Firms that build inspection cells round coordinate measuring machines need a six-axis collaborative arm with a two-finger gripper and a stand. Today an operator lifts each part from a fixture onto the machine, so the machine idles whenever nobody is there. The arm stands on a cart beside the machine and works near people. It reaches into the machine at any angle, so no outside cable may limit its joints. If power fails, it must neither fall nor let go of its part. One person must then be able to free a joint by hand.

The firms buy 4,000 sets a year on call-off contracts, with a price fixed for each year. The maker is a machining works with a light-alloy foundry. Its gear hobber feeds only along the workpiece's axis, and each fitter works alone at a bench.

| Need | Target or limit |
|---|---|
| Reach, shoulder axis to last wrist axis | 1300 mm |
| Payload at full reach, besides the gripper, tool pointing down | 10 kg |
| Joint speed | 120°/s base and shoulder, 180°/s others |
| Joint travel | ±360°, elbow ±160° |
| Gripped parts | up to 75 mm wide, at least 200 N |
| Mass with stand and gripper | at most 50 kg |
| Existing supply | 48 V DC, 350 W typical, 600 W at most |
| Surroundings | IP54, 0 to 50 °C |
| Safety | ISO 10218-1 |
| Cart | six M10 screws from below on a 110 mm circle |
| Arm's mounting face | 180 mm above the cart; four M8 and two 8 mm dowels on a 170 mm circle |
| Tool face | ISO 9409-1-50-4-M6 |
| Works cost | at most €15,000 |

## Design

**What full reach asks of the joints**

The upper arm is 612.7 mm between axes, the forearm 571.55 mm, and the second wrist link adds 119.85 mm: 1304 mm in all. There the payload alone asks 10 × 9.81 × 1.304 = 128 N m of the shoulder and 10 × 9.81 × 0.691 = 68 N m of the elbow. With the arm's own weight I estimate 275 and 120 N m. Wrist 1 is worst off with the gripper about 25° off level: the pads' middle then lies 287 mm from its axis, which makes 28 N m before the wrist's own weight.

**Three joint sizes, not one or six**

One common joint would save tooling. But the large gear and motor weigh 4.6 kg and the small ones 0.85 kg. Large ones in all three wrists would add 11.3 kg at 1.18 m or more, or 131 N m at a shoulder that has nothing to spare. Six separate sizes would double the tooling. So base and shoulder share one size, the elbow has its own, and the wrists share the third. The cost limit favours this too.

**Gear and motor, joint by joint**

Each joint has a bought 101:1 strain wave gear with a crossed roller bearing, a frameless motor and a hollow shaft. At 80% efficiency they give:

| Joint | Motor, N m | At the joint, N m | Gear's mean limit, N m | Peak, N m |
|---|---|---|---|---|
| Base, shoulder | 3.4 | 275 | 281 | 330 |
| Elbow | 1.6 | 129 | 140 | 150 |
| Wrists | 0.5 | 40 | 51 | 54 |

A shut motor without a fan bears about 16 kPa of shear in its air gap for long. The elbow's works at 1.6 / (2π × 0.025² × 0.027) = 15 kPa. The shoulder's works at 3.4 / (2π × 0.028² × 0.036) = 19 kPa, so it may lift at full reach but not for long. While it waits there, the gear's friction helps to hold the load: 275 × 0.8 / 101 = 2.2 N m, or 12 kPa. The wrists' would reach 0.5 / (2π × 0.0155² × 0.016) = 21 kPa at their full 40 N m; with the load out level, wrist 1 needs an estimated 32 N m, which is right at the limit. For long waits the brake holds.

**A brake that a small solenoid can free**

A friction brake for 4.4 N m on the shoulder's motor shaft needs 790 N of spring force, and a magnet would have to lift all of it. Instead, a steel star sits between two bronze washers under that spring, and a pin rises into its path. Once the motor has turned the star off the pin, the solenoid only has to push the pin down, against 0.6 N at first and 1.7 N at the end. The star slips at 4.4 × 101 = 444 N m at the joint, 1.6 times the standing load, which spares the gear in a crash stop. With the cap off, a finger on the plunger's tail frees the joint: the standing load's 2.2 / 0.048 = 46 N on the pin cost it about 25 N. The price is play: with four spokes, the shaft can turn almost 90° before it is caught.

**Seams that close from outside**

A ring of axial screws would need ears outside the skin, because the gear blocks the way from inside. The six large seams therefore have V-clamps in two halves. Two M5 screws at 4 N m press the faces together with about 29 kN, while a 330 N m bending moment needs 14 kN to keep them shut. At a friction of 0.15 the faces carry 230 N m of torque, and a 5 mm dowel takes the rest of the peak, about 2 kN. A crash stop puts (444 − 230) / 0.05 = 4.3 kN on it, or 218 MPa, so a hardened pin must replace the soft ISO 2338 one. The clamps are 42CrMo4 steel: beside the screw head I estimate 350 MPa, more than 6061 aluminium bears. At the wrists, eight radial M3 screws carry 54 / (8 × 0.039) = 173 N each.

**Castings for the hollow pieces, turning for the round ones**

A housing holds a gear chamber, a ribbed motor sleeve and a room that opens sideways into the neck. Milling cannot reach all of that, and pressure die casting would crush the sand cores. At 4,000 to 8,000 of each a year, gravity die casting in A356 round two sand cores fits, with walls of 3.5 to 4.5 mm and 1.5 mm of stock on machined ends. The large housing's cap rim slants by 15°, which lifts it over the neck's blend. Caps are moulded in PC-ABS.

The arm tubes are 6061, 110 × 4 mm and 86 × 2.5 mm, with turned fittings welded in. Their seams are finished after welding, so the end axes lie parallel. At its skimmed ends the forearm tube bears 13 MPa under the elbow's 150 N m, so stiffness matters more than strength. The base is turned from heavy tube. The stand is a sawn steel tube between two welded plates: it does not move, so cheap steel serves.

**Wires through the middle**

Wires outside the arm would wind up or snag within a full turn. Here a power pair and a bus pair run through every hollow shaft, inside a tube that turns slowly with the output. Each joint's set is gripped only at the cover plate. In base and shoulder it lies loose for about 0.30 m, so a full turn twists it by 1200° a metre; in the wrists it is about 1900°. Each drive board has two processors that check each other, and either can block the motor and let the brake pin rise. A force sensor sits behind the tool face.

**A gripper that holds without current**

An air cylinder would need a hose through six joints, and a plain gear motor would drop the part when power fails. A one-start worm drives two sectors of a 49-tooth wheel instead. Its lead angle of 4.8° locks as long as friction stays above 0.08. The motor's 1.5 N m gives 1.5 × 49 × 0.37 = 27 N m, or 13.6 N m a finger. Nearly closed, where the linkage is weakest, that makes 13.6 / 0.0574 = 237 N at each pad. Holding 10 kg between two pads then needs a friction of only 0.21 at rest; a stop from 120°/s within 0.5 s takes up to 0.36, centripetal pull included.

A straight-cut wheel would suit the hobber, but would touch the worm almost at points. The throated teeth are ball-milled instead, and one bronze ring gives four sectors. A sprung hinge in each finger lets it pinch in parallel or wrap round a part.

**Assembly and service**

One fitter builds and tests each joint at the bench: the seal from the gear's side, stator, shaft and rear plate from the other, then gear and output flange, then brake, board, encoders and wires. The arm grows upward from the base, seam by seam, and its plugs are joined on the way. Rubber rings and caps follow, and the gripper comes last. A worn fingertip comes off with two screws.

**Check against the brief**

- Reach: met, 1304 mm.
- Payload: not shown. The shoulder's estimated 275 N m is all that its motor gives. Before release the links' weights must be worked out; without a margin, the arm must get lighter or the motor longer. Long holds there load the large motor with only 12 kPa, but one winding may heat as at 12 × √2 = 17 kPa, so the brake must take them; the motor's temperature is to be tested. With the gripper pointing outward the load lies about 1.45 m out, and the payload must be reduced.
- Speed: the motors are wound for it. Missed when lifting the full load at full reach: 600 W × 0.8 / 275 N m allows 100°/s at most. Will that do for the buyer? 120°/s would take more than 275 × 2.09 / 0.8 = 720 W, since motor and drive board have losses too.
- Travel: met in the joints, though the cart's top may block part of the shoulder's turn, since the upper arm is longer than the shoulder is high. The buyer must still say how far that top reaches. The wires' twist life is to be tested.
- Gripping: met, 85 mm and 237 N by calculation; locking under vibration is to be tested.
- Mass: met. The budget is 41.5 kg, and I estimate 44 kg for the finished design.
- 48 V: met for the voltage, not shown for the power. The controller must plan moves within 600 W; the 350 W typical draw is to be worked out for a real cycle, then tested.
- IP54 and 0 to 50 °C: to be tested.
- ISO 10218-1: not shown; the reliability of the two-processor stop must be calculated before release, then tested.
- Power failure: every joint is caught, but shoulder and elbow together may let the tool sink by about 30 mm first. More spokes would make the star too heavy to survive a catch at full speed, so the manual must have cell builders leave that much extra room under arm and part. Whether the buyer can live with this sink is still open, and how far a moving arm slips at 444 N m must be calculated; whether the pin catches the four spokes at full speed is to be tested. Freeing by hand: met once the cap is off and the arm is propped up, for a freed joint lets it fall. Each set comes with a bought screw prop that one person can place: a padded fork, a jack and plug-in tubes, 0.25 to 2.4 m long, to stand on cart, machine or floor. It is packed loose, so the model leaves it out. It weighs at most 4 kg, which makes 48 kg with the arm. It must stand under the arm beyond the joint to be freed, or what lies past that joint still falls. For the shoulder it can stand under the elbow; with the arm level at full reach, it bears 275 / 0.613 = 449 N there, and it is rated for 1000 N. A label on each joint's cover plate, in sight once the cap is off, calls for the prop before the plunger is touched.
- Cart, mounting face and tool face: met, with six M10 on 110 mm; a face at 180 mm with four M8 and two 8 mm dowels on 170 mm; and four M6 on 50 mm.
- Works cost: not costed; it must be, against the €15,000, before a year's price is fixed. Shared joint sizes, cast housings, moulded caps and the plain steel stand serve it.

Two more trade-offs remain. The clamps of the largest size have a web under 0.5 mm thick beside the screw head, which carries no load. The arm sags by an estimated 3 mm at full reach, so pick-up points must be taught under load.

design.py (build123d, millimetres) builds the pieces and their assembly, and ends with product, the parts list, where each made piece names the folder of its shop programs. Its other words: bodies: what moves as one, the first standing still; joins: how the copies of a body hold; joints: a tree, each at 0 in the pose drawn; stops: copies that meet at the end of a range; loops: pins that close a linkage; couples: gears, screws, belts and cables; followers: pushed along until they touch; springs: their two ends; order: each copy with the way it comes from, and how far; show: about six seconds of the product at work; stands: false if it is held, hung or bolted down; mounted: what a wall, door or bench holds; yearly: how many are made in a year; spec: the ratings, loads, sizes and flows of such a product; drives: what moves each axis; tools: tool points with their payload; unit: two parts of one bought reducer or screw; harnesses: wires and cables with their ends, holds and runs, cut to length; tolerances: datums, sizes and fits that matter, by piece. Part 1 of 4:

FILE: design.py
"""Six-axis collaborative arm, 1300 mm reach and 10 kg payload, on a riser, with a two-finger gripper."""

import functools
import math
from collections import defaultdict
from dataclasses import dataclass, replace

from build123d import *


sin = lambda degrees: math.sin(math.radians(degrees))
cos = lambda degrees: math.cos(math.radians(degrees))
tan = lambda degrees: math.tan(math.radians(degrees))
polar = lambda r, degrees: (r * cos(degrees), r * sin(degrees))
swung = lambda at, turn, about=(0, 0): (about[0] + at[0] * cos(turn) - at[1] * sin(turn), about[1] + at[0] * sin(turn) + at[1] * cos(turn))
circle_of = lambda r, count, start=0: [polar(r, start + 360 * k / count) for k in range(count)]

# ---------------------------------------------------------------- skeleton and pose
SHOULDER_HEIGHT = 180.7
UPPER_ARM = 612.7
FOREARM = 571.55
FOREARM_STEP = 137
WRIST_1_LENGTH = 135.15
WRIST_2_LENGTH = 119.85
WRIST_3_LENGTH = 116.55
BASE_TURN = -3
SHOULDER_LEAN = 21
ELBOW_BEND = 69
TOOL_TURN = 94

# ---------------------------------------------------------------- common sizes
LEAD_IN = 0.5
EDGE_BREAK = 0.3
PILOT_PLAY = 0.04  # on the diameter
BOND_GAP = 0.06  # on the diameter
DOWEL_FIT = 0.02  # seats of m6 dowels are reamed this much under size
SEAL_GRIP = 0.2  # shaft seals are this much larger than their seats, on the radius
BEARING_FIT, WORM_FIT = 0.008, 0.01  # interference of the motor's and the worm's ball bearings on their shafts (k5, m5), on the diameter
GENERATOR_FIT = 0.02  # interference of a wave generator on its ground seat (n5), on the diameter
CLOSE_PLAY = 0.01  # of the spigot that centres the motor's rear bearing, on the diameter
BEARING_PLAY = 0.02  # of the ring that slides or is bonded, on the diameter
TRACK_RELIEF = 0.05  # a seal's track lies this much under the journal behind it, on the diameter
STOCK, CORE_DRAFT = 1.5, 1  # on the machined faces of castings; on their ribs, sleeves and bosses
PITCH = {2.5: 0.45, 3: 0.5, 4: 0.7, 5: 0.8, 6: 1, 8: 1.25, 10: 1.5}
CLEARANCE = {2.5: 2.9, 3: 3.4, 4: 4.5, 5: 5.5, 6: 6.6, 8: 8.5}
COUNTERBORE = {3: 6, 4: 7.5, 5: 9, 6: 11}
CAP_HEAD = {2.5: 4.5, 3: 5.5, 4: 7, 5: 8.5, 6: 10, 8: 13}  # ISO 4762
SOCKET = {2.5: 2, 3: 2.5, 4: 3, 5: 4, 6: 5, 8: 6}
COUNTERSINK = 2.24  # ISO 10642: head over thread diameter

CAST, BAR, HARD, MILD_STEEL = "aluminium A356", "aluminium 6061-T6", "aluminium 7075-T6", "mild steel S235"  # the foundry treats the castings to T6
ALLOY_STEEL = "alloy steel 42CrMo4"  # bought quenched and tempered; it yields at 750 MPa

# Seams: a V-band clamp at the large joints, a collar with radial screws at the wrist
SLIDE_RING, SLIDE_RING_PLAY = 1, 0.2
SEAM_GAP = 0.2
RUBBER, BAND_GRIP, COLLAR_GRIP = 1.5, 0.25, 0.5  # a sealing ring grows by its grip, on the radius, as it is drawn on
LIP, LIP_HEIGHT, LIP_SQUEEZE = 1.1, 2.5, 0.5
BAND_LIP_INSET, COLLAR_LIP_INSET = 0.25, 0.9  # from the housing's skin to the stretched lip
VEE_ANGLE = 15
VEE_LAND = 3
VEE_DEPTH = 3
VEE_INSET = 12.5
VEE_ROOT = 1
VEE_HALF_BAND = 6
VEE_BAND = 0.02  # plus and minus on each of a seam's four flanks: together they move the clamp 0.15 in or out
CLAMP_GAP = 0.6  # to the slide ring and to the neck
CLAMP_WIDTH = 2 * (VEE_HALF_BAND - CLAMP_GAP)
CLAMP_RELIEF, CLAMP_LIP_RELIEF, CLAMP_ROOT = 0.6, 0.8, 0.5
CLAMP_TORQUE = 4  # N m on each screw: 29 kN across the seam, 85 MPa in the elbow size's cast lip, 350 MPa in the steel beside the screw's head
CLAMP_SPLIT = 2.5  # the width of the cutter that parts the ring
CLAMP_SCREW_INSET = 7.7
CLAMP_SEAT, CLAMP_COUNTERBORE, CLAMP_FLAT, CLAMP_FLAT_ROOT = 10, 9.2, 3, 2
CLAMP_THREAD = 10
CLAMP_HOLE, CLAMP_HOLE_INSET, CLAMP_HOLE_PITCH, CLAMP_HOLE_SPAN = 6, 5.7, 8, (40, 154)  # lightening holes between the two screws
PILOT_LENGTH = 3
DOWEL, DOWEL_RUN, DOWEL_LENGTH, DOWEL_SEAT = 5, 5.1, 10, 6
COLLAR_R, COLLAR_BORE_R, COLLAR_LENGTH = 42.5, 39, 7.5
COLLAR_SEAT, COLLAR_THROAT_R = 1, 36
COLLAR_SCREWS, COLLAR_SCREW_AT, COLLAR_SCREW_SINK, COLLAR_THREAD = 8, 3.6, 0.2, 7.5
COLLAR_ANGLES = [360 * (k + 0.5) / COLLAR_SCREWS for k in range(COLLAR_SCREWS)]

# Inside every joint
GEAR_RATIO = 101
GEAR_EFFICIENCY = 0.8
FIXED_BOLTS, OUTPUT_BOLTS = 12, 16
RIB, RIB_DROP = 3, 3
RIB_ANGLES = range(30, 331, 30)
PLATE_SCREW_ANGLES = (30, 150, 210, 330)
PLATE_THREAD, PLATE_BOSS_R, PLATE_SPIGOT, PLATE = 7, 4.5, 2.5, 4
LEAD_NOTCH = 10
SEAL_LEDGE, STATOR_LEDGE, WINDING_INSET = 1, 1, 2.5
WAVE_SPRING, CLUTCH_SPRING = 1.8, 2.4  # both are drawn as plain rings of their fitted height
CLUTCH_FRICTION = 0.18  # bronze on steel, dry
SPLINE_RIM, GENERATOR_GAP, TUBE_COLLAR = 2.5, 4, 1.5
GENERATOR_PLAY, GROOVE_LAND = 0.2, 1.5  # between the wave generator and the circlip that takes its outward thrust; the shaft's land beyond that groove
BRAKE_ANGLE, BRAKE_SPOKES = 240, 4
BRAKE_BUSH, BRAKE_BUSH_LENGTH, BRAKE_BORE, BRAKE_BORE_DEPTH, BRAKE_BOSS_R = 8, 12, 6.2, 22, 6.5
BRAKE_PIN, BRAKE_PIN_PLAY, BRAKE_HEAD, BRAKE_HEAD_ROOM, BRAKE_STEM = 6, 0.04, 10, 10.8, 2.5
BRAKE_SPRING, BRAKE_SPRING_D, BRAKE_WIRE = 7, 5.5, 0.45
STAR, STAR_GAP, FRICTION_WASHER, WASHER_RIM, WASHER_PLAY, KEY_PLAY = 2, 0.55, 1, 4.5, 0.2, 0.1
SPOKE_ROOT, SPOKE_WAIST, SPOKE_TIP, SPOKE_BLEND = 6, 3.5, 1.8, 7
BOARD = 1.6
BOARD_POST, COVER_POST, POST_FLATS, POST_STUD, POST_THREAD = 10, 15, 5.5, 6, 5.5
COVER = 1.5
GROMMET_WALL, GROMMET_LIP = 2, 1
PROP_LABEL, PROP_LABEL_GAP = (18, 10, 0.25), 1.5  # on the cover plate, this far outside the steady's brim
DISC_HEIGHT, DISC = 6, 0.6
HEAD_HEIGHT, HEAD_WIDTH, HEAD_SCREW_PITCH, OUTPUT_HEAD = 9, 24, 17, 4.5
OUTPUT_RING, RING_HUB, RING_HUB_WALL, READ_GAP = 1.2, 4.9, 4, 0.3
STEADY_BEARING, STEADY_WALL, STEADY_BRIM, STEADY_ROOM = 4, 1.5, 3, 1.3
SET_SCREW, SET_SCREW_HEIGHT, RING_SCREW_ANGLE = 4, 2.5, 160
RING_SCREW_TORQUE = 0.05  # N m, with thread lock: 80 N hold the encoder ring and leave the thin tube round
# The solenoid's 12 V coil gets 48 V for 50 ms: 1290 ampere-turns pull 3.3 N across the open gap, against the spring's 0.6 N.
# Chopped to 9 V (1.1 W) it then holds with 4 N against 1.7 N.
SOLENOID, SOLENOID_OHMS, ARMATURE_R, ARMATURE, PLUNGER_TAIL, BRAKE_STROKE = (13, 15, 20), 72, 3, 13, 1.5, 3
HEAT_BLOCK, HEAT_WIDTH, HEAT_GAP, HEAT_PAD, HEAT_SPAN, HEAT_SCREW_ANGLES = 8, 9, 1.5, 2.5, (54, 126), (62, 118)
BUSH_FIT = 0.04  # interference of plain bushes in their reamed seats, on the diameter
# Headers of a drive board, as (outward, along) on their circle: power from the centre and the neck, bus from the centre and the neck, motor
DRIVE_PLUGS = {"J1": (0, 1.5), "J2": (0, -10), "J3": (-3, -20), "J4": (3, -20), "J5": (0, 15)}
SHOULDER_PLUGS = {"J1": (0, 2), "J2": (1, -17.5), "J3": (-2, -31.5), "J4": (4, -31.5), "J5": (2, 24)}
# Headers of the two encoder heads: how far beside the heads they stand, and their nets
ENCODER_PLUGS = {"J7": (17.3, ("GND", "ENC_Z", "ENC_A", "+3V3", "ENC_B")), "J8": (27.7, ("GND", "ABS_CS", "ABS_CLK", "+3V3", "ABS_DATA", "GND"))}
PEG, PEG_OUT, PEG_SPANS = 3, 2.33, {"J1": 12.34, "J2": 12.34, "J5": 16.04}  # of Mega-Fit headers

# Caps
CAP_WALL, CAP_DRAFT, CAP_LIP, CAP_LIP_HEIGHT, CAP_LIP_EDGE = 2.2, 2, 1.1, 5, 0.8
CAP_PANELS = ((40, 0.35, 50), (22, 0.7, 43))  # two steps on the back of a wrist's cap: width, rise, height of the top
WELL_R, WELL_DRAFT, WELL_EDGE = 3.4, 3, 0.8
GASKET, GASKET_GAP, GASKET_WIDTH = 3, 2, 3.6  # closed-cell foam, which takes up the scatter of the posts under the cap


@dataclass(frozen=True)
class Size:
    """One size of joint. Its frame: z along the joint's axis toward the cap, x along the neck, zero where the two cross."""

    name: str
    r: float
    wall: float
    mouth: float
    neck: float
    neck_wall: float
    band: float
    crotch: float
    saddle: float
    rim: float
    slant: float
    cap_top: float
    cap_tilt: float
    cap_edge: float
    gear: int
    gear_r: float
    spline_r: float
    teeth_r: float
    gear_face: float
    spline_h: float
    roller_h: float
    brim_h: float
    fixed_r: float
    output_r: float
    bolt: int
    bolt_length: int
    bulkhead: float
    pilot_r: float
    bearing: str
    journal_r: float
    bearing_r: float
    bearing_h: float
    seal_r: float
    seal_h: float
    nose_r: float
    nose_seal_r: float
    end_r: float
    groove_r: float
    circlip: float
    flat: float
    star_ring: float
    shaft_bore_r: float
    tube_r: float
    tube_bore_r: float
    steady: str
    steady_r: float
    ring_r: float
    bundle: float
    stator_r: float
    gap_r: float
    rotor_bore_r: float
    stack_z: float
    stack: float
    winding: float
    post_r: float
    post_angles: tuple
    cap_post: float
    head_angle: float
    disc_r: float
    motor_torque: float
    motor_amps: float
    brake_torque: float
    preload: int
    gear_torque: float
    peak: float
    waist: float = 0  # length of the relief that lightens the motor shaft under the rotor's middle

    clamped = property(lambda s: s.pilot_r > 0)
    vee_r = property(lambda s: s.r - VEE_INSET)
    vee_root_r = property(lambda s: s.vee_r - VEE_DEPTH)
    flange_r = property(lambda s: s.vee_root_r if s.clamped else COLLAR_BORE_R - PILOT_PLAY / 2)
    flange_face = property(lambda s: -s.mouth - s.band + (VEE_HALF_BAND if s.clamped else -COLLAR_SEAT))
    flange_front = property(lambda s: s.flange_face - (PILOT_LENGTH if s.clamped else 0))
    rim_r = property(lambda s: s.spline_r + SPLINE_RIM)
    generator_clip_z = property(lambda s: s.gear_face + GENERATOR_GAP - GENERATOR_PLAY - s.circlip)
    drive_flat_r = property(lambda s: max(s.end_r - s.flat, s.nose_r + 0.1))
    neck_end = property(lambda s: s.neck + (VEE_HALF_BAND if s.clamped else COLLAR_LENGTH))
    throat_r = property(lambda s: s.pilot_r if s.clamped else COLLAR_THROAT_R)
    roller_z = property(lambda s: s.gear_face + s.spline_h)
    gear_top = property(lambda s: s.roller_z + s.roller_h + s.brim_h)
    floor = property(lambda s: s.gear_top + s.bulkhead)
    front_bearing = property(lambda s: s.gear_top + s.seal_h + 1)
    hub_top = property(lambda s: s.front_bearing + s.bearing_h)
    stack_top = property(lambda s: s.stack_z + s.stack)
    sleeve_r = property(lambda s: s.stator_r + s.wall)
    sleeve_top = property(lambda s: s.stack_top + s.winding + 3)
    boss_r = property(lambda s: s.stator_r + 6)
    plate_top = property(lambda s: s.sleeve_top + PLATE)
    plate_chord = property(lambda s: s.stator_r + 7)
    rear_bearing = property(lambda s: s.plate_top - 2 - WAVE_SPRING - s.bearing_h)
    brake_z = property(lambda s: s.plate_top + 1)
    circlip_z = property(lambda s: s.brake_z + 2 * FRICTION_WASHER + STAR + CLUTCH_SPRING)
    clutch_force = property(lambda s: round(1000 * s.brake_torque / (2 * CLUTCH_FRICTION * (s.end_r + WASHER_RIM / 3)), -1))
    star_r = property(lambda s: s.boss_r - BRAKE_STEM / 2 - STAR_GAP)
    hub_r = property(lambda s: s.end_r + 3.5)
    board_z = property(lambda s: s.plate_top + BOARD_POST)
    board_top = property(lambda s: s.board_z + BOARD)
    board_r = property(lambda s: s.post_r + 5)
    board_chord = property(lambda s: s.post_r + (1 if s.r < 50 else -3))
    cover_z = property(lambda s: s.board_top + COVER_POST)
    cover_top = property(lambda s: s.cover_z + COVER)
    well_z = property(lambda s: s.cover_top + s.cap_post)
    ring_z = property(lambda s: s.board_top + HEAD_HEIGHT - READ_GAP - OUTPUT_RING)
    steady_z = property(lambda s: s.ring_z + RING_HUB + 0.6)
    tube_top = property(lambda s: s.steady_z + STEADY_BEARING - 0.3)
    grommet_z = property(lambda s: s.steady_z + STEADY_BEARING + STEADY_ROOM)
    rated = property(lambda s: min(s.gear_torque, round(s.motor_torque * GEAR_RATIO * GEAR_EFFICIENCY)))
    heat_radii = property(lambda s: (s.star_r + HEAT_GAP, max(s.post_r + 3.5, s.star_r + HEAT_GAP + HEAT_WIDTH)))
    heat_screws = property(lambda s: [polar(sum(s.heat_radii) / 2, a) for a in HEAT_SCREW_ANGLES if s.clamped])
    encoder_plugs = property(lambda s: {ref: (s.head_r + 2, s.head_angle - math.degrees(along / (s.head_r + 2))) for ref, (along, _) in ENCODER_PLUGS.items()})
    head_r = property(lambda s: min(s.boss_r + 4, s.post_r - 1))
    posts = property(lambda s: [polar(s.post_r, a) for a in s.post_angles])
    plate_screws = property(lambda s: [polar(s.boss_r, a) for a in PLATE_SCREW_ANGLES])
    brake_at = property(lambda s: polar(s.boss_r, BRAKE_ANGLE))
    fixed_bolts = property(lambda s: circle_of(s.fixed_r, FIXED_BOLTS, 180 / FIXED_BOLTS))
    output_bolts = property(lambda s: circle_of(s.output_r, OUTPUT_BOLTS, 180 / OUTPUT_BOLTS))
    output_seat = property(lambda s: s.flange_face + s.bolt + 0.3)
    head_screws = property(lambda s: [(s.head_r * cos(s.head_angle) - v * sin(s.head_angle), s.head_r * sin(s.head_angle) + v * cos(s.head_angle))
                                      for v in (-HEAD_SCREW_PITCH / 2, HEAD_SCREW_PITCH / 2)])
    plug_r = property(lambda s: s.board_chord - (9 if s.clamped else 6.5))
    plugs = property(lambda s: {ref: (s.plug_r + out, math.degrees(along / s.plug_r)) for ref, (out, along) in (SHOULDER_PLUGS if s is SHOULDER else DRIVE_PLUGS).items()})


# brake_torque: the star slips just short of what the gear bears in a crash stop, in shoulder and elbow at 1.6 times the worst standing load (about 2.3 with the gear's friction).
# preload, in N, outweighs the wave generator's thrust. gear_torque: the highest mean torque that the gear bears.
# motor_amps, rms at motor_torque: each motor is wound for 41 to 43 V of peak line EMF at its joint's top speed.
SHOULDER = Size(
    "Shoulder", r=75.5, wall=4.5, mouth=81.5, neck=81.5, neck_wall=8, band=13, crotch=5, saddle=32,
    rim=61, slant=15, cap_top=90, cap_tilt=6, cap_edge=11,
    gear=32, gear_r=71, spline_r=55, teeth_r=41, gear_face=-80, spline_h=17, roller_h=23.5, brim_h=3.5,
    fixed_r=66, output_r=50, bolt=5, bolt_length=35, bulkhead=10, pilot_r=43,
    bearing="6806", journal_r=15, bearing_r=21, bearing_h=7, seal_r=18.5, seal_h=4, nose_r=12.5, nose_seal_r=16,
    end_r=14, groove_r=13.3, circlip=1.5, flat=1, star_ring=4.2, shaft_bore_r=11, tube_r=10, tube_bore_r=8.5, bundle=4.2,
    steady="6704", steady_r=13.5, ring_r=24.5,
    stator_r=44, gap_r=28, rotor_bore_r=18, stack_z=-16, stack=36, winding=7,
    post_r=63, post_angles=(45, 135, 225, 315), cap_post=15, head_angle=180, disc_r=40,
    motor_torque=3.4, motor_amps=14, brake_torque=4.4, preload=250, gear_torque=281, peak=330)
ELBOW = Size(
    "Elbow", r=59, wall=4, mouth=62.5, neck=62.5, neck_wall=6, band=13, crotch=3, saddle=25,
    rim=40, slant=22, cap_top=72, cap_tilt=7, cap_edge=10,
    gear=25, gear_r=55, spline_r=42.5, teeth_r=32, gear_face=-62, spline_h=14, roller_h=20, brim_h=3,
    fixed_r=51, output_r=38.5, bolt=4, bolt_length=30, bulkhead=8, pilot_r=30,
    bearing="6805", journal_r=12.5, bearing_r=18.5, bearing_h=7, seal_r=16, seal_h=4, nose_r=10, nose_seal_r=13,
    end_r=11, groove_r=10.5, circlip=1.2, flat=0.8, star_ring=3.7, shaft_bore_r=8.5, tube_r=7.5, tube_bore_r=6.5, bundle=3.5,
    steady="6702", steady_r=10.5, ring_r=19.5,
    stator_r=38, gap_r=25, rotor_bore_r=15, stack_z=-11, stack=27, winding=5, waist=13,
    post_r=48, post_angles=(45, 135, 225, 315), cap_post=6, head_angle=180, disc_r=28,
    motor_torque=1.6, motor_amps=9.7, brake_torque=1.9, preload=150, gear_torque=140, peak=150)
WRIST = Size(
    "Wrist", r=46, wall=3.5, mouth=59, neck=WRIST_2_LENGTH - 67, neck_wall=4.5, band=8, crotch=3, saddle=20,
    rim=34, slant=19, cap_top=62, cap_tilt=6, cap_edge=9,
    gear=17, gear_r=40, spline_r=30, teeth_r=22, gear_face=-57, spline_h=9, roller_h=16.5, brim_h=2.5,
    fixed_r=37, output_r=27, bolt=3, bolt_length=25, bulkhead=7, pilot_r=0,
    bearing="6803", journal_r=8.5, bearing_r=13, bearing_h=5, seal_r=11.5, seal_h=3, nose_r=7, nose_seal_r=10,
    end_r=7.5, groove_r=7.15, circlip=1, flat=0.6, star_ring=3.3, shaft_bore_r=6, tube_r=5, tube_bore_r=4, bundle=2.8,
    steady="6700", steady_r=7.5, ring_r=14.5,
    stator_r=25, gap_r=15.5, rotor_bore_r=10, stack_z=-15, stack=16, winding=4,
    post_r=36, post_angles=(60, 180, 300), cap_post=10, head_angle=120, disc_r=20,
    motor_torque=0.5, motor_amps=3, brake_torque=0.6, preload=80, gear_torque=51, peak=54)
LONG_WRIST = replace(WRIST, neck=WRIST.neck + WRIST_1_LENGTH - WRIST_2_LENGTH)  # wrist 2 has a longer neck

# ---------------------------------------------------------------- riser, base, tubes, elbow piece
RISER_HEIGHT, RISER_R, RISER_WALL = 180, 76.2, 5
RISER_PLATE, RISER_SPIGOT, RISER_BORE_R = 12, 3, 30
RISER_FOOT_BOLTS = circle_of(55, 6)  # M10, from under the cart's top
BASE_R, BASE_FOOT, BASE_BORE_R, BASE_ROOF_R = 95, 20, 74, 64
BASE_TOP = SHOULDER_HEIGHT - SHOULDER.mouth - SHOULDER.band
BASE_BOLT_R, BASE_POCKET_R, BASE_POCKET_AT = 85, 15, 91.5
BASE_SEAL_R, BASE_SEAL, BASE_RECESS_R, BASE_RECESS = 78.5, 2.5, 79.5, 2
BASE_BOLT_ANGLES = (45, 135, 225, 315)
BASE_BOLTS = [polar(BASE_BOLT_R, a) for a in BASE_BOLT_ANGLES]
BASE_DOWELS, BASE_DOWEL, BASE_DOWEL_DEPTH = circle_of(BASE_BOLT_R, 2), 8, 10
BASE_SOCKET_Z, BASE_SOCKET_SEAT, BASE_SOCKET_SPOT, BASE_SOCKET_THREAD = 38, 83, 40, 20  # at the back; the spot face takes a 25 mm socket spanner
EARTH_AT, EARTH_Z, EARTH_THREAD, EARTH_LUG = polar(48.5, 150), BASE_TOP - SHOULDER.neck_wall, 8.5, 0.8  # under the roof of the base
UPPER_TUBE_R, UPPER_TUBE_WALL = 55, 4
FOREARM_TUBE_R, FOREARM_TUBE_WALL = 43, 2.5
FITTING_LENGTH, FITTING_RIM, FITTING_FLARE, FITTING_SPIGOT, FITTING_WALL = 34, 6, 27, 10, 3
TUBE_SKIM = 0.4  # the tubes' ends are bored for the spigots
ELBOW_LEG, ELBOW_CROTCH, ELBOW_SWEEP = FOREARM_STEP - ELBOW.mouth - ELBOW.band, 2, 24
UPPER_TUBE = UPPER_ARM - SHOULDER.neck - ELBOW.neck - 4 * VEE_HALF_BAND - 2 * FITTING_LENGTH
FOREARM_TUBE = FOREARM - ELBOW_LEG - 2 * VEE_HALF_BAND - WRIST.neck - WRIST.band - 2 * FITTING_LENGTH

# ---------------------------------------------------------------- tool end; z = 0 is the tool face, +z points at the work
TOOL_R, TOOL_CHAMFER = 45, 2.5
TOOL_BACK = WRIST.mouth + WRIST.band - WRIST_3_LENGTH
TOOL_SPIGOT_R, TOOL_SPIGOT, TOOL_FLANGE = 31.5, 6.5, 11  # ISO 9409-1-50-4-M6
TOOL_RECESS_R, TOOL_RECESS, TOOL_DOWEL = 15.75, 6.2, 6  # ISO 9409-1-50-4-M6
TOOL_BOLTS, TOOL_DOWEL_AT = circle_of(25, 4, 45), (0, -25)  # ISO 9409-1-50-4-M6
SENSOR_R, SENSOR, TOOL_WEB, TOOL_WEB_BORE_R = 31, 11, 4, 6
SENSOR_Z = -TOOL_FLANGE - SENSOR
TOOL_FLOOR = SENSOR_Z - TOOL_WEB
SENSOR_BOLTS, FLANGE_BOLTS, FLANGE_THREAD = circle_of(27, 6, 30), circle_of(21, 6), 6.5
SENSOR_SEAT, SENSOR_THREAD = 4.2, 8
SENSOR_PILOT_R, SENSOR_PILOT, SENSOR_DOWEL, SENSOR_DOWEL_AT, SENSOR_DOWEL_SEAT = 10, 1.5, 3, (0, 20), 4.5
O_RING_BORE, O_RING, O_RING_SEAT = 14, 2, 1.5
TOOL_BOARD_R, TOOL_BOARD_SPACER, TOOL_BOARD_SCREWS = 34, 3, circle_of(28, 3, 60)
TOOL_SOCKET_Z, TOOL_SOCKET_SEAT, TOOL_SOCKET_RECESS, TOOL_SOCKET_BLEND = -37, 42, 17, 2
TOOL_PLUGS = {"J1": (0, -25, 90), "J2": (0, 13, 90), "J3": (25, 4, 180)}  # on the board: x, y and the way they face
ARM_NETS = ("+48V", "GND", "BUS_A", "BUS_B")
TOOL_NETS = ("TOOL_A", "TOOL_B", "IN_1", "IN_0", "+24V", "OUT_1", "OUT_0", "GND")  # pins 1 to 8 of the M8 socket
SENSOR_NETS = ("+3V3", "GND", "SENSOR_TX", "SENSOR_RX")

# ---------------------------------------------------------------- gripper, in the tool's frame; the fingers open along x
GRIPPER_R, COUPLING, COUPLING_SPIGOT, COUPLING_RIM, COUPLING_RIM_R, COUPLING_SEAT = 37.5, 11, 3, 2, 35.5, 4.5
BODY_WAIST, BODY_WAIST_R, BODY_BORE_R, BODY_CEILING = (45, 50, 57, 62), 32.5, 27.5, 38.5
BODY_BOLTS, BODY_BOLT_SEAT = [polar(31.5, a) for a in (66, 114, 246, 294)], BODY_CEILING + 1
PALM_Z, PALM_R, PALM_TAPER, PALM_THICK, PALM = 91, 24, 75, 29, 7
PALM_SCREWS, PALM_THREAD = [(x, y) for x in (-15, 15) for y in (-10, 10)], 6
SLOT_FLOOR, LOWER_BEARING, UPPER_BEARING, THRUST_BEARING, WORM_END_PLAY = 44, 44, 83, 89, 0.25
KNUCKLE_PIVOT, LINK_PIVOT = (30.5, 68), (13, 74)
LINK = (37.5, 43.5)  # from pivot to pivot, fingers open
WRAP_PIVOT, WRAP_TRAVEL = (62, 64), 24
OUTER_TIP = (KNUCKLE_PIVOT[0] + LINK[0], KNUCKLE_PIVOT[1] + LINK[1])
INNER_TIP = (LINK_PIVOT[0] + LINK[0], LINK_PIVOT[1] + LINK[1])
TONGUE, SIDE_PLAY, OUTER_LINK_WIDTH, INNER_LINK_WIDTH, EYE_R = 10, 0.2, 24, 40, 6
PIN, PIN_RUN = 5 - DOWEL_FIT, 5.04
# Each pivot is a hardened pin in dry-running polymer bushes, whose flanges take the thrust: 10 to 20 MPa at a full grip, of the 80 that they bear
PIVOT_BUSH, PIVOT_BUSH_LENGTH, PIVOT_FLANGE_R, PIVOT_FLANGE, PIVOT_END_PLAY = 6, 5, 5, 0.5, 0.2
LINK_FORK, ROOT_FORK = (width + 2 * PIVOT_FLANGE + PIVOT_END_PLAY for width in (TONGUE, PALM_THICK))
KNUCKLE_HUB_R, PALM_CORNER = 7, 10
SILL = KNUCKLE_PIVOT[1] - KNUCKLE_HUB_R - 0.5  # the body's sills, the knuckles' hubs and the palm's legs shut the greased gear room
OPENING, PAD, PAD_WIDTH, PAD_LENGTH, FINGER_END, FINGERTIP = 85, 1.5, 22, 37, 163, 6
FINGERTIP_SCREWS, FINGER_BACK = (134, 142), 57
PAD_OUTLINE = [(0, -PAD_WIDTH / 2, 4), (PAD_LENGTH, -PAD_WIDTH / 2, 1), (PAD_LENGTH, PAD_WIDTH / 2, 1), (0, PAD_WIDTH / 2, 4)]  # along x from the finger's end
LINK_LENGTH = math.hypot(*LINK)
OUTER_LINK, OUTER_LINK_WEB = [(48.5, 59.5, 5), (72, 57.5, 7), (74, 117.5, 5.5), (62, 117.5, 5.5), (60, 82, 10), (48.5, 76, 3)], (72, 101)
WRAP_SPRING_AT, WRAP_SPRING, WRAP_SPRING_FREE, WRAP_SPRING_D, WRAP_WIRE, WRAP_POCKET = (68, 68.5), 19, 23.5, 5, 0.7, 5.5
# The outer link's web rests on the arm's land while the fingers pinch, and meets its tail when they have wrapped
KNUCKLE_ARM = [(36, 61.2), (71.5, 58.5, 6), (71.5, WRAP_SPRING_AT[1]), (58, WRAP_SPRING_AT[1], 3.5), (53, OUTER_LINK_WEB[0]), (48, OUTER_LINK_WEB[0], 10)]
PALM_LEG = [(33, 80.3, 0.5)]  # its outer corner, on the body's taper
INNER_LINK_WEB, FORK_CORNER = (30, 44), 4.2
FINGER = [(44.6, 113.3, 5.5), (74, 103.2, 5.5), (74, 115, 5), (FINGER_BACK, 126, 8), (FINGER_BACK, 148, 2), (50, 148), (50, 123, 3.5), (44.6, 123, 1.5)]
GRIP_TRAVEL = round(math.degrees(math.acos((LINK[0] - OPENING / 2) / LINK_LENGTH) - math.atan2(LINK[1], LINK[0])), 1)  # until the pads touch
MODULE, SECTOR_TEETH, SECTOR_PITCHES, BACKLASH = 1, 49, 9, 0.12
SECTOR_BORE_R, SECTOR_LAP_R, LAP_PLAY, SECTOR_DOWEL = 10, 19, 0.2, 4  # a half lap joins sector and knuckle
SECTOR_DOWELS = [polar(14.5, a) for a in (16, 50)]
SECTOR_ABOVE = {"right": 7.5, "left": 8}  # pitches above the mesh when open: the worm has one start, so the two sides differ by half
TAIL_FROM, TAIL_STOP = -10, 60  # the knuckle's tail, in degrees above the mesh
WORM_R, WORM_FROM, WORM_TO = KNUCKLE_PIVOT[0] - MODULE * SECTOR_TEETH / 2, 58, 78
WORM_JOURNAL_R, WORM_BEARING_R, WORM_BEARING, WORM_TANG, WORM_TANG_LENGTH, WORM_END_GAP = 4, 8, 5, 4, 5, 0.4
GEARMOTOR_R, GEARMOTOR, GEARMOTOR_EAR, GEARMOTOR_POST = 18, 22, 2, 22
GEARMOTOR_HUB_R, GEARMOTOR_HUB, GEARMOTOR_HUB_SUNK = 6, 4, 3
PALM_SEAT_R, PALM_SEAT = WORM_BEARING_R + 0.25, THRUST_BEARING + WORM_BEARING + WORM_END_PLAY - PALM_Z
GEARMOTOR_BOLTS, GRIPPER_BOARD_R = [(0, -22), (0, 22)], 26.5
GRIPPER_BOARD_Z = BODY_CEILING - GEARMOTOR_EAR - GEARMOTOR_POST - BOARD
GLAND, GLAND_Z, GLAND_SEAT, GLAND_SPOT, GLAND_ANGLE = 10, 24, 36, 13, 30
GRIPPER_PLUGS = {"J1": (21.7, -30), "J2": (22, 180), "J3": (22, 140)}  # on the board: radius and angle
GRIPPER_NETS, GEARMOTOR_NETS, HALL_NETS = ("+24V", "GND", "BUS_A", "BUS_B"), ("MOTOR_U", "MOTOR_V", "MOTOR_W"), ("+3V3", "GND", "HALL_U", "HALL_V", "HALL_W")
# The loop of the gripper's cable, as radius, angle and z. It ends at the tool socket instead of running along the arm, so every joint keeps its full turns
GRIPPER_CABLE, PLUG_TILT = [(75, 28, 22), (95, 15, -10), (95, -10, -45), (85, -40, -58)], 25
LAMP, LAMP_HOLE, LAMP_Z, LAMP_ANGLE = 4, 4.1, 18, 90


# ================================================================ shapes that several pieces share
def outline(points):
    """A face in XY through corners (u, v). A third number rounds that corner, or chamfers it if it is negative."""
    corners = []
    for before, (u, v, *size), after in zip(points[-1:] + points[:-1], points, points[1:] + points[:1]):
        p = Vector(u, v)
        a, b = (Vector(*before[:2]) - p).normalized(), (Vector(*after[:2]) - p).normalized()
        if not size:
            corners.append([p])
        elif size[0] < 0:
            corners.append([p - a * size[0], p - b * size[0]])
        else:
            half = a.get_angle(b) / 2
            leg = size[0] / tan(half)
            corners.append([p + a * leg, p + (a + b).normalized() * size[0] * (1 / sin(half) - 1), p + b * leg])
    edges = []
    for here, there in zip(corners, corners[1:] + corners[:1]):
        if len(here) > 1:
            edges.append(Edge.make_three_point_arc(*here) if len(here) == 3 else Edge.make_line(*here))
        if (there[0] - here[-1]).length > 1e-6:
            edges.append(Edge.make_line(here[-1], there[0]))
    face = Face(Wire(edges))
    return face if face.normal_at().Z > 0 else -face


def section(points):
    """Half the section of a turned piece, through corners (r, z)."""
    return Plane.XZ * outline(points)


def ring(inner, outer, z, height):
    return [(inner, z), (outer, z), (outer, z + height), (inner, z + height)]


def turned(points):
    with BuildPart() as piece:
        revolve(section(points), Axis.Z)
    return piece.part


def on_face(z, points, up=1):
    """Places on the face at z whose normal is up along the axis."""
    return [Plane((x, y, z), x_dir=(1, 0, 0), z_dir=(0, 0, up)).location for x, y in points]


def on_barrel(r, z, angles):
    """Places on a cylinder about z, each with its normal outward."""
    return [Rot(0, 0, a) * Pos(r, 0, z) * Rot(0, 90, 0) for a in angles]


def tap_drill_depth(d, depth):
    return depth + 3 * PITCH[d]


@functools.cache
def blind_thread(d, depth):
    """The room of a blind tapped hole under z = 0: thread, tap drill and its point."""
    core, deep = (d - PITCH[d]) / 2, tap_drill_depth(d, depth)
    return turned([(0, 1), (d / 2, 1), (d / 2, -depth), (core, -depth), (core, -deep), (0, -deep - core * tan(31))])


def dowel_hole(d, depth=DOWEL_SEAT):
    """The room of a blind reamed hole under z = 0, with the drill's point."""
    return turned([(0, 1), (d / 2, 1), (d / 2, -depth), (0, -depth - d / 2 * tan(31))])


ALONG_X = Rot(0, 90, 0)  # lays what is turned about z along the neck
FLIP = Rot(180, 0, 0)


def blend(r, corner, edge, saddle, side, up):
    """A quarter of the surface that leads from a barrel along z into one along x, tangent to both."""
    weights = (1, math.sqrt(0.5), 1)
    poles = [[(c, side * y, up * e), (c, side * y, up * c), (e, side * y, up * c)] for c, y, e in ((0, r, saddle), (corner, r, edge), (corner, 0, edge))]
    return Face.make_bezier_surface(poles, [[a * b for b in weights] for a in weights])


def across(points, half):
    """A prism along y over an outline in XZ."""
    return Solid.extrude(Pos(0, -half, 0) * section(points), (0, 2 * half, 0))


@functools.cache
def tee(r, low, high, out, crotch, saddle):
    """A barrel along z and a neck along x of one radius. Their blend widens from crotch, in the corners, to saddle on the flanks."""
    rise = r + crotch - saddle
    faces = [blend(r, r, r + crotch, saddle, side, up) for side in (1, -1) for up in (1, -1)]
    barrel = Solid.make_cylinder(r, high - low, Plane((0, 0, low))).cut(across([(0, -saddle), (2 * r, -saddle - 2 * rise), (2 * r, saddle + 2 * rise), (0, saddle)], 2 * r))
    neck = Solid.make_cylinder(r, out, Plane((0, 0, 0), (0, 0, 1), (1, 0, 0))) & across([(saddle, 0), (saddle + 3 * rise, -3 * r), (saddle + 3 * rise, 3 * r)], 2 * r)
    faces += [f for f in barrel.faces() if f.geom_type == GeomType.CYLINDER or abs(f.normal_at().Z) > 0.999]
    faces += [f for f in neck.faces() if f.geom_type == GeomType.CYLINDER or f.normal_at().X > 0.999]
    waist = saddle * (1 - math.sqrt(0.5))
    for y in (r, -r):
        arcs = [Edge.make_three_point_arc((0, y, up * saddle), (waist, y, up * waist), (saddle, y, 0)) for up in (1, -1)]
        faces.append(Face(Wire([Edge.make_line((0, y, -saddle), (0, y, saddle)), *arcs])))
    return Solid(Shell(faces))


@functools.cache
def knee(r, leg, crotch, sweep):
    """A round bend with one leg along z and one along x; its middle line has the radius sweep."""
    rise = r + crotch - sweep
    faces = [blend(r, corner, edge, sweep, side, 1) for side in (1, -1) for corner, edge in ((r, r + crotch), (-r, sweep))]
    barrel = Solid.make_cylinder(r, leg, Plane((0, 0, 0), (0, 1, 0))) & across([(-2 * r, sweep), (0, sweep), (2 * r, sweep + 2 * rise), (-2 * r, sweep + 2 * rise)], 2 * r)
    ends = [f for f in barrel.faces() if f.geom_type == GeomType.CYLINDER or f.normal_at().Z > 0.999]
    return Solid(Shell(faces + ends + [f.rotate(Axis((0, 0, 0), (1, 0, 1)), 180) for f in ends]))


def vee_flange(s, face, way):
    """Corners of one half of a clamp's V, from the mating face back to its root; way points into the piece."""
    return [(s.vee_r, face, -EDGE_BREAK), (s.vee_r, face + way * VEE_LAND), (s.vee_root_r, face + way * (VEE_LAND + VEE_DEPTH * tan(VEE_ANGLE)), VEE_ROOT)]


def neck_profile(s, at):
    """The machined end of a neck whose skin ends at z = at, from the floor of its bore round to the skin."""
    if s.clamped:
        face = at + VEE_HALF_BAND
        return [(s.pilot_r, at), (s.pilot_r, face, -LEAD_IN), *vee_flange(s, face, -1), (s.vee_root_r, at, VEE_ROOT)]
    end, seat = at + COLLAR_LENGTH, at - COLLAR_SEAT
    return [(COLLAR_BORE_R, seat), (COLLAR_BORE_R, end, -LEAD_IN), (COLLAR_R, end), (COLLAR_R, at)]


def neck_cut(s, at):
    """What the lathe takes from a cast neck."""
    profile = neck_profile(s, at)
    return section([(0, profile[0][1]), *profile, (s.r + 2, at), (s.r + 2, at + 20), (0, at + 20)])


def dowel_seat(s, at):
    """Place of the dowel that clocks a clamped seam, on a neck along z whose skin ends at z = at."""
    return Pos(-s.output_r, 0, at + VEE_HALF_BAND)


def collar_screws(at):
    """Places of the heads of a wrist collar's screws, on a neck along z whose skin ends at z = at."""
    return on_barrel(COLLAR_R - COLLAR_SCREW_SINK, at + COLLAR_SCREW_AT, COLLAR_ANGLES)


@functools.cache
def countersunk(d, depth):
    """The room of a countersunk clearance hole under z = 0."""
    head, hole = COUNTERSINK * d / 2, CLEARANCE[d] / 2
    return turned([(0, 0.3), (head, 0.3), (head, 0), (hole, hole - head), (hole, -depth), (0, -depth)])


# ================================================================ a joint's made pieces
def rim_plane(s, lift=0):
    return Plane(Pos(0, 0, s.rim) * Rot(0, -s.slant, 0)).offset(lift)


@functools.cache
def housing_skin(s):
    """The outside of the casting, with stock on its three ends."""
    with BuildPart() as skin:
        add(tee(s.r, -s.mouth - STOCK, s.r + 20, s.neck_end + STOCK, s.crotch, s.saddle))
        split(bisect_by=rim_plane(s, STOCK), keep=Keep.BOTTOM)
    return skin.part


@functools.cache
def housing_core(s):
    """The inside of the casting: gear chamber, motor sleeve, and the ribbed room round it that opens into the neck"""
    top, rib_top, neck_wall = s.sleeve_top + STOCK, s.sleeve_top - RIB_DROP, s.neck - s.neck_wall
    flare, rib_foot, stalk = (top - s.floor) * tan(CORE_DRAFT), RIB / 2 + (rib_top - s.floor) * tan(CORE_DRAFT), s.seal_r - SEAL_LEDGE - STOCK
    with BuildPart() as core:
        add(tee(s.r - s.wall, -s.r - 10, s.r + 25, neck_wall, s.crotch + s.wall - (s.r + s.crotch + 0.5 - neck_wall if s.r + s.crotch > neck_wall else 0), s.saddle))
        with BuildSketch(Plane.YZ.offset(neck_wall)):
            Circle(s.throat_r - STOCK)
        extrude(amount=25)
        with BuildSketch(Plane.XY.offset(s.floor)):
            Circle(s.r - (0 if s.clamped else 2))
            if s.clamped:
                Rectangle(s.neck - STOCK, s.r, align=(Align.MIN, Align.CENTER))
        extrude(amount=-2 * s.r, mode=Mode.SUBTRACT)
        rib = Plane.YZ * outline([(-rib_foot, s.floor), (rib_foot, s.floor), (RIB / 2, rib_top), (-RIB / 2, rib_top)])
        with PolarLocations(s.stator_r, len(RIB_ANGLES), RIB_ANGLES[0], RIB_ANGLES[-1] - RIB_ANGLES[0], endpoint=True):
            add(Solid.extrude(rib, (s.r + 10 - s.stator_r, 0, 0)), mode=Mode.SUBTRACT)
        for places, radius, wider in (([(0, 0)], s.sleeve_r, flare), (s.plate_screws, PLATE_BOSS_R, 1.5 * flare), ([s.brake_at], BRAKE_BOSS_R, 1.5 * flare)):
            with Locations(on_face(s.floor, places)):
                Cone(radius + wider, radius, top - s.floor, align=(Align.CENTER, Align.CENTER, Align.MIN), mode=Mode.SUBTRACT)
        revolve(section([(0, -s.mouth - 10), (s.gear_r - STOCK, -s.mouth - 10), (s.gear_r - STOCK, s.gear_top - STOCK), (stalk, s.gear_top - STOCK),
                         (stalk, s.hub_top), (s.bearing_r + 3, s.hub_top), (s.bearing_r + 4, s.floor), (s.stator_r - STOCK - flare, s.floor, 0.8),
                         (s.stator_r - STOCK, top + 1), (0, top + 1)]), Axis.Z)
        with Locations((s.stator_r, 0, s.stack_top - 1)):
            Box(4 * s.wall, LEAD_NOTCH, top - s.stack_top + 2, align=(Align.CENTER, Align.CENTER, Align.MIN))
    return core.part


def gear_seat(s):
    """The seal is pressed in from the gear's side, against a ledge."""
    ledge, seal_top = s.seal_r - SEAL_LEDGE, s.gear_top + s.seal_h
    return [(ledge, s.front_bearing), (ledge, seal_top), (s.seal_r, seal_top), (s.seal_r, s.gear_top, -LEAD_IN), (s.gear_r, s.gear_top), (s.gear_r, -s.mouth, -LEAD_IN)]


def motor_seats(s):
    """Bores of the motor side as (radius, floor, mouth): stator, front bearing."""
    return [(s.stator_r, s.stack_z, s.sleeve_top), (s.bearing_r, s.front_bearing, s.hub_top)]


def winding_room(s):
    """The machined pocket round the lower end winding, as (radius, floor, mouth). The front bearing's hub stays standing in it."""
    return s.stator_r - STATOR_LEDGE, s.stack_z - s.winding - 1, s.stack_z


@functools.cache
def make_housing(s):
    with BuildPart() as housing:
        add(housing_skin(s))
        split(bisect_by=rim_plane(s), keep=Keep.BOTTOM)
        add(housing_core(s), mode=Mode.SUBTRACT)
        revolve(section([(0, s.front_bearing), *gear_seat(s), (s.r + 2, -s.mouth), (s.r + 2, -s.mouth - 5), (0, -s.mouth - 5)]), Axis.Z, mode=Mode.SUBTRACT)
        revolve(ALONG_X * neck_cut(s, s.neck), Axis.X, mode=Mode.SUBTRACT)
        for radius, floor, *_ in [*motor_seats(s), (s.boss_r + BRAKE_BOSS_R + 0.5, s.sleeve_top)]:
            with BuildSketch(Plane.XY.offset(floor)):
                Circle(radius)
            extrude(amount=s.sleeve_top + 2 * STOCK - floor, mode=Mode.SUBTRACT)
        radius, floor, mouth = winding_room(s)
        revolve(section(ring(s.gap_r, radius, floor, mouth - floor)), Axis.Z, mode=Mode.SUBTRACT)
        for radius, _, mouth in motor_seats(s):
            revolve(section([(0, mouth - LEAD_IN), (radius, mouth - LEAD_IN), (radius + 2 * LEAD_IN, mouth + LEAD_IN), (0, mouth + LEAD_IN)]), Axis.Z, mode=Mode.SUBTRACT)
        with Locations(on_face(s.gear_top, s.fixed_bolts, -1)):
            Hole(s.bolt / 2, s.bulkhead)
        with Locations(on_face(s.sleeve_top, s.plate_screws)):
            add(blind_thread(3, PLATE_THREAD), mode=Mode.SUBTRACT)
        with Locations(on_face(s.sleeve_top, [s.brake_at])):
            CounterBoreHole(BRAKE_BORE / 2, BRAKE_BUSH / 2, BRAKE_BUSH_LENGTH, BRAKE_BORE_DEPTH)
        if s.clamped:
            with Locations(ALONG_X * dowel_seat(s, s.neck)):
                add(dowel_hole(DOWEL - DOWEL_FIT), mode=Mode.SUBTRACT)
        else:
            with Locations([ALONG_X * place for place in collar_screws(s.neck)]):
                add(countersunk(3, 5), mode=Mode.SUBTRACT)
    return housing.part


def cap_cone(s, inset, top, *edge):
    """Half the section of the cap's drafted side, inset from its skin."""
    low = s.rim - s.r * tan(s.slant)
    radius = lambda z: s.r - inset - (z - low) * tan(CAP_DRAFT)
    return section([(0, low - 5), (radius(low - 5), low - 5), (radius(top), top, *edge), (0, top)])


def cap_panel(s, width, rise, top):
    foot = width / 2 + top * tan(CAP_DRAFT)
    with BuildPart() as panel:
        revolve(cap_cone(s, -rise, top, -1), Axis.Z)
        extrude(Plane.YZ * outline([(-foot, 0), (foot, 0), (width / 2, top + 1), (-width / 2, top + 1)]), -2 * s.r, mode=Mode.INTERSECT)
    return panel.part


@functools.cache
def cap_dome(s, inset):
    """The cap's round-edged body."""
    with BuildPart() as dome:
        revolve(cap_cone(s, inset, s.cap_top + 20), Axis.Z)
        split(bisect_by=Plane(Pos(0, 0, s.cap_top) * Rot(0, -s.cap_tilt, 0)).offset(-inset), keep=Keep.BOTTOM)
        fillet(dome.faces().sort_by(Axis.Z)[-1].edges(), s.cap_edge - inset)
    return dome.part


def cap_well(s, grow):
    """A screw well of the cap, grown by a share of the wall."""
    floor, top, r = s.well_z + CAP_WALL - grow, s.cap_top + 12, WELL_R + 0.7 * grow
    return turned([(0, floor), (r, floor), (r + (top - floor) * tan(WELL_DRAFT), top), (0, top)])

@functools.cache
def cap_room(s, inset):
    with BuildPart() as room:
        add(cap_dome(s, inset))
        with Locations(s.posts):
            add(cap_well(s, inset), mode=Mode.SUBTRACT)
    return room.part


@functools.cache
def make_cap(s):
    reach = s.r * tan(s.slant) + 8
    with BuildPart() as cap:
        revolve(section([(0, s.rim - reach), (s.r + CAP_LIP, s.rim - reach), (s.r + CAP_LIP - 2 * reach * tan(0.8), s.rim + reach), (0, s.rim + reach)]), Axis.Z)
        split(bisect_by=rim_plane(s, CAP_LIP_HEIGHT), keep=Keep.BOTTOM)
        fillet(cap.faces().filter_by(GeomType.PLANE).sort_by(Axis.Z)[-1].edges(), CAP_LIP_EDGE)
        add(cap_dome(s, 0))
        for panel in () if s.clamped else CAP_PANELS:
            add(cap_panel(s, *panel))
        split(bisect_by=rim_plane(s, GASKET_GAP), keep=Keep.TOP)
        add(cap_room(s, CAP_WALL), mode=Mode.SUBTRACT)
        with Locations(s.posts):
            add(cap_well(s, 0), mode=Mode.SUBTRACT)
        fillet(cap.edges(Select.NEW), WELL_EDGE)
        with Locations(on_face(s.well_z + CAP_WALL, s.posts)):
            Hole(CLEARANCE[3] / 2, CAP_WALL)
    return cap.part


def make_gasket(s):
    with BuildPart() as gasket:
        with BuildSketch():
            Ellipse(s.r / cos(s.slant), s.r)
            Ellipse((s.r - GASKET_WIDTH) / cos(s.slant), s.r - GASKET_WIDTH, mode=Mode.SUBTRACT)
        extrude(amount=GASKET)
    return gasket.part


def output_flange_profile(s):
    """Its rim centres it on the circular spline's ground outside; the pocket in its middle takes the seal that runs on the motor shaft's nose."""
    face, front, back, seat = s.flange_face, s.flange_front, s.gear_face, s.tube_r + PILOT_PLAY / 2
    top, pocket, collar = back + PILOT_LENGTH, back - s.seal_h, s.tube_r + TUBE_COLLAR + 0.5
    seam = [(s.pilot_r - PILOT_PLAY / 2, front, -LEAD_IN), (s.pilot_r - PILOT_PLAY / 2, face), *vee_flange(s, face, 1)] if s.clamped else [(s.flange_r, face, -LEAD_IN)]
    if s.rim_r > s.flange_r:
        step = [(s.flange_r, face + VEE_HALF_BAND, VEE_ROOT), (s.rim_r, face + VEE_HALF_BAND)]
    else:
        step = [(s.flange_r, back, -EDGE_BREAK), (s.rim_r, back)]
    gear_side = [(s.rim_r, top, -EDGE_BREAK), (s.spline_r, top, -LEAD_IN), (s.spline_r, back), (s.nose_seal_r, back, -LEAD_IN), (s.nose_seal_r, pocket), (seat, pocket)]
    return [(seat, front + TUBE_COLLAR, -EDGE_BREAK), (collar, front + TUBE_COLLAR), (collar, front), *seam, *step, *gear_side]


@functools.cache
def make_output_flange(s):
    with BuildPart() as flange:
        revolve(section(output_flange_profile(s)), Axis.Z)
        with Locations(on_face(s.flange_face, s.output_bolts, -1)):
            CounterBoreHole(CLEARANCE[s.bolt] / 2, COUNTERBORE[s.bolt] / 2, s.output_seat - s.flange_face)
        if s.clamped:
            with Locations(on_face(s.flange_face, [(-s.output_r, 0)], -1)):
                Hole(DOWEL_RUN / 2)
        else:
            with Locations(on_barrel(s.flange_r, s.flange_face + COLLAR_SEAT + COLLAR_SCREW_AT, COLLAR_ANGLES)):
                add(blind_thread(3, COLLAR_THREAD), mode=Mode.SUBTRACT)
    return flange.part


def cable_tube_profile(s):
    """The wires lie loose in it, and leave over its rounded mouth."""
    foot, body, collar = s.flange_front, s.tube_r - BEARING_PLAY / 2, s.tube_r + TUBE_COLLAR
    return [(s.tube_bore_r, foot, TUBE_COLLAR), (collar, foot), (collar, foot + TUBE_COLLAR), (body, foot + TUBE_COLLAR),
            (body, s.tube_top, -0.2), (s.tube_bore_r, s.tube_top, -EDGE_BREAK)]


def make_cable_tube(s):
    with BuildPart() as tube:
        revolve(section(cable_tube_profile(s)), Axis.Z)
    return tube.part


def shaft_ends(s):
    """Heights of the motor shaft's lower end, of the wave generator's shoulder and of its upper end."""
    return s.gear_face - s.seal_h + 0.6, s.roller_z + 5, s.board_top + DISC_HEIGHT - 1


def shaft_waist(s):
    """Heights of the relief between the two lands that the rotor is bonded to."""
    return [s.stack_z + (s.stack + way * s.waist) / 2 for way in (-1, 1)]


def motor_shaft_profile(s, stock=0):
    """stock: what is left on journals, seal tracks and the wave generator's seat for grinding."""
    (foot, shoulder, top), seat = shaft_ends(s), s.generator_clip_z - GROOVE_LAND
    nose, end, rotor, collar = s.nose_r - TRACK_RELIEF / 2 + stock, s.end_r + GENERATOR_FIT / 2 + stock, s.rotor_bore_r - BOND_GAP / 2, s.rotor_bore_r + 1
    journal, track, land, tail = s.journal_r + BEARING_FIT / 2 + stock, s.journal_r - TRACK_RELIEF / 2 + stock, s.journal_r + 1.3, s.end_r - BEARING_PLAY / 2
    low, high = shaft_waist(s)
    waist = [(rotor, low), (s.end_r, low), (s.end_r, high), (rotor, high)] if s.waist else []
    groove = lambda r, z: [(r, z), (s.groove_r, z), (s.groove_r, z + s.circlip + 0.1), (r, z + s.circlip + 0.1)]
    lead_in = (end, seat, -EDGE_BREAK) if s.end_r - s.nose_r > LEAD_IN else (end, seat + LEAD_IN)
    return [(s.shaft_bore_r, foot), (s.nose_r - 0.4, foot), (nose, foot + 1 + 2.5 * stock), (nose, seat), lead_in, *groove(end, s.generator_clip_z),
            (end, shoulder), (track, shoulder, -EDGE_BREAK), (track, s.front_bearing - 0.5), (journal, s.front_bearing), (journal, s.hub_top), (land, s.hub_top),
            (land, s.hub_top + 1), (collar, s.hub_top + 1), (collar, s.stack_z), (rotor, s.stack_z), *waist, (rotor, s.stack_top + 0.5), (land, s.rear_bearing), (journal, s.rear_bearing),
            (journal, s.brake_z, -EDGE_BREAK), (tail, s.brake_z), *groove(tail, s.circlip_z), (tail, top, -EDGE_BREAK), (s.shaft_bore_r, top)]


def make_motor_shaft(s):
    foot, shoulder, top = shaft_ends(s)
    with BuildPart() as shaft:
        revolve(section(motor_shaft_profile(s)), Axis.Z)
        with Locations((s.drive_flat_r, 0, foot)):  # the flat that drives the wave generator
            Box(5, 2 * s.end_r, shoulder - foot - 1, align=(Align.MIN, Align.CENTER, Align.MIN), mode=Mode.SUBTRACT)
        with BuildSketch(Plane.XY.offset(s.brake_z)):  # two flats key the friction washers
            Circle(s.journal_r)
            Rectangle(2 * (s.end_r - s.flat), 3 * s.end_r, mode=Mode.SUBTRACT)
        extrude(amount=top - s.brake_z, mode=Mode.SUBTRACT)
    return shaft.part


def rear_plate_profile(s):
    under, spigot, seat = min(s.rear_bearing, s.sleeve_top - PLATE_SPIGOT), s.stator_r - CLOSE_PLAY / 2, s.rear_bearing + s.bearing_h + WAVE_SPRING
    hub, bore = s.bearing_r + 2.5, s.bearing_r + BEARING_PLAY / 2
    return [(bore, under, -EDGE_BREAK), (hub, under), (hub, s.sleeve_top - PLATE_SPIGOT), (spigot, s.sleeve_top - PLATE_SPIGOT, -LEAD_IN), (spigot, s.sleeve_top),
            (s.post_r + 4, s.sleeve_top, -EDGE_BREAK), (s.post_r + 4, s.plate_top), (s.bearing_r - 2.5, s.plate_top), (s.bearing_r - 2.5, seat), (bore, seat)]


def make_rear_plate(s):
    with BuildPart() as plate:
        revolve(section(rear_plate_profile(s)), Axis.Z)
        split(bisect_by=Plane.YZ.offset(s.plate_chord), keep=Keep.BOTTOM)  # the wires pass here
        with Locations(on_face(s.plate_top, s.plate_screws)):
            CounterSinkHole(CLEARANCE[3] / 2, COUNTERSINK * 1.5, counter_sink_angle=90)
        with Locations(on_face(s.plate_top, s.posts + s.head_screws + s.heat_screws)):
            Hole(1.5)
        with Locations(on_face(s.plate_top, [s.brake_at])):
            Hole(BRAKE_HEAD_ROOM / 2)
    return plate.part


def heat_outline(s):
    """The arc under the bridge's MOSFETs, outside the brake star's sweep."""
    with BuildSketch() as arc:
        Circle(s.heat_radii[1])
        Circle(s.heat_radii[0], mode=Mode.SUBTRACT)
        add(outline([(0, 0), *(polar(2 * s.r, angle) for angle in HEAT_SPAN)]), mode=Mode.INTERSECT)
        fillet(arc.vertices(), 2)
    return arc.face()


def make_heat_block(s):
    """Leads the bridge's heat from the board through the rear plate into the housing"""
    with BuildPart() as block:
        extrude(heat_outline(s), HEAT_BLOCK)
        with Locations(on_face(HEAT_BLOCK, s.heat_screws)):
            CounterSinkHole(CLEARANCE[3] / 2, COUNTERSINK * 1.5, counter_sink_angle=90)
    return block.part


def make_thermal_pad(s):
    with BuildPart() as pad:
        extrude(heat_outline(s), HEAT_PAD)
    return pad.part


def star_outline(s):
    """Four spokes on a ring; the pin stands midway between two of them. The spokes taper as leaf springs do, and with the thin ring they take up the star's own energy:
    caught at full speed, a tip bears 600 N and the steel 1200 MPa at most, of the 1400 at which it yields."""
    hub = s.end_r + 4
    side = [(hub, SPOKE_ROOT / 2, SPOKE_BLEND), ((hub + 2 * s.star_r) / 3, SPOKE_WAIST / 2, 30), (s.star_r, SPOKE_TIP / 2, 0.5)]
    spoke = [*((u, -v, r) for u, v, r in side), *side[::-1], (*polar(s.end_r + s.star_ring, 45), 0.8 * s.end_r)]
    turns = [BRAKE_ANGLE + 360 * (k + 0.5) / BRAKE_SPOKES for k in range(BRAKE_SPOKES)]
    return [(u * cos(a) - v * sin(a), u * sin(a) + v * cos(a), r) for a in turns for u, v, r in spoke]


def make_brake_star(s):
    with BuildPart() as star:
        with BuildSketch():
            add(outline(star_outline(s)))
            Circle(s.end_r + 0.1, mode=Mode.SUBTRACT)
        extrude(amount=STAR)
    return star.part


def make_friction_washer(s):
    with BuildPart() as washer:
        with BuildSketch():
            Circle(s.end_r + WASHER_RIM)
        extrude(amount=FRICTION_WASHER)
        with BuildSketch():
            Circle(s.end_r + WASHER_PLAY)
            Rectangle(2 * (s.end_r - s.flat + KEY_PLAY), 3 * s.end_r, mode=Mode.INTERSECT)
        extrude(amount=FRICTION_WASHER, mode=Mode.SUBTRACT)
    return washer.part


def brake_pin_profile(stock=0):
    """z = 0 is the top of the motor sleeve. It is drawn pushed down by its solenoid: the star passes the stem, and strikes the head when that rises.
    The shank then still fills its bush. stock: what is left on it for grinding."""
    foot, shoulder, top, shank = BRAKE_SPRING - BRAKE_BORE_DEPTH, PLATE + 1.3, PLATE + BOARD_POST - 3, (BRAKE_PIN - BRAKE_PIN_PLAY) / 2 + stock
    return [(0, foot), (shank, foot, -0.2), (shank, 1, 0.5), (BRAKE_HEAD / 2, 1), (BRAKE_HEAD / 2, shoulder, -0.2), (BRAKE_STEM / 2, shoulder, 0.5), (BRAKE_STEM / 2, top, -0.2), (0, top)]


def make_brake_pin():
    with BuildPart() as pin:
        revolve(section(brake_pin_profile()), Axis.Z)
    return pin.part


def make_brake_spring():
    with BuildPart() as spring:
        revolve(section(ring(BRAKE_SPRING_D / 2 - BRAKE_WIRE, BRAKE_SPRING_D / 2, 0, BRAKE_SPRING)), Axis.Z)
    return spring.part


def encoder_hub_profile(s):
    foot, seat, stop, pilot = s.board_top - 1.5, s.board_top + DISC_HEIGHT, shaft_ends(s)[2], s.end_r - BEARING_PLAY / 2
    return [(s.end_r, foot, -EDGE_BREAK), (s.hub_r, foot, -EDGE_BREAK), (s.hub_r, seat), (pilot, seat), (pilot, seat + 1, -0.2), (s.shaft_bore_r, seat + 1),
            (s.shaft_bore_r, stop), (s.end_r, stop)]


def make_encoder_hub(s):
    with BuildPart() as hub:
        revolve(section(encoder_hub_profile(s)), Axis.Z)
        with Locations(on_barrel(s.hub_r, s.board_top + SET_SCREW_HEIGHT, [180])):
            Hole(1.5, 5)
    return hub.part


def drive_board_holes(s):
    """As (x, y, diameter): the hub, the posts, the encoder head's screws, the solenoid's plunger."""
    return [(0, 0, 2 * s.hub_r + 2), *((x, y, 3.2) for x, y in [*s.posts, *s.head_screws, s.brake_at])]
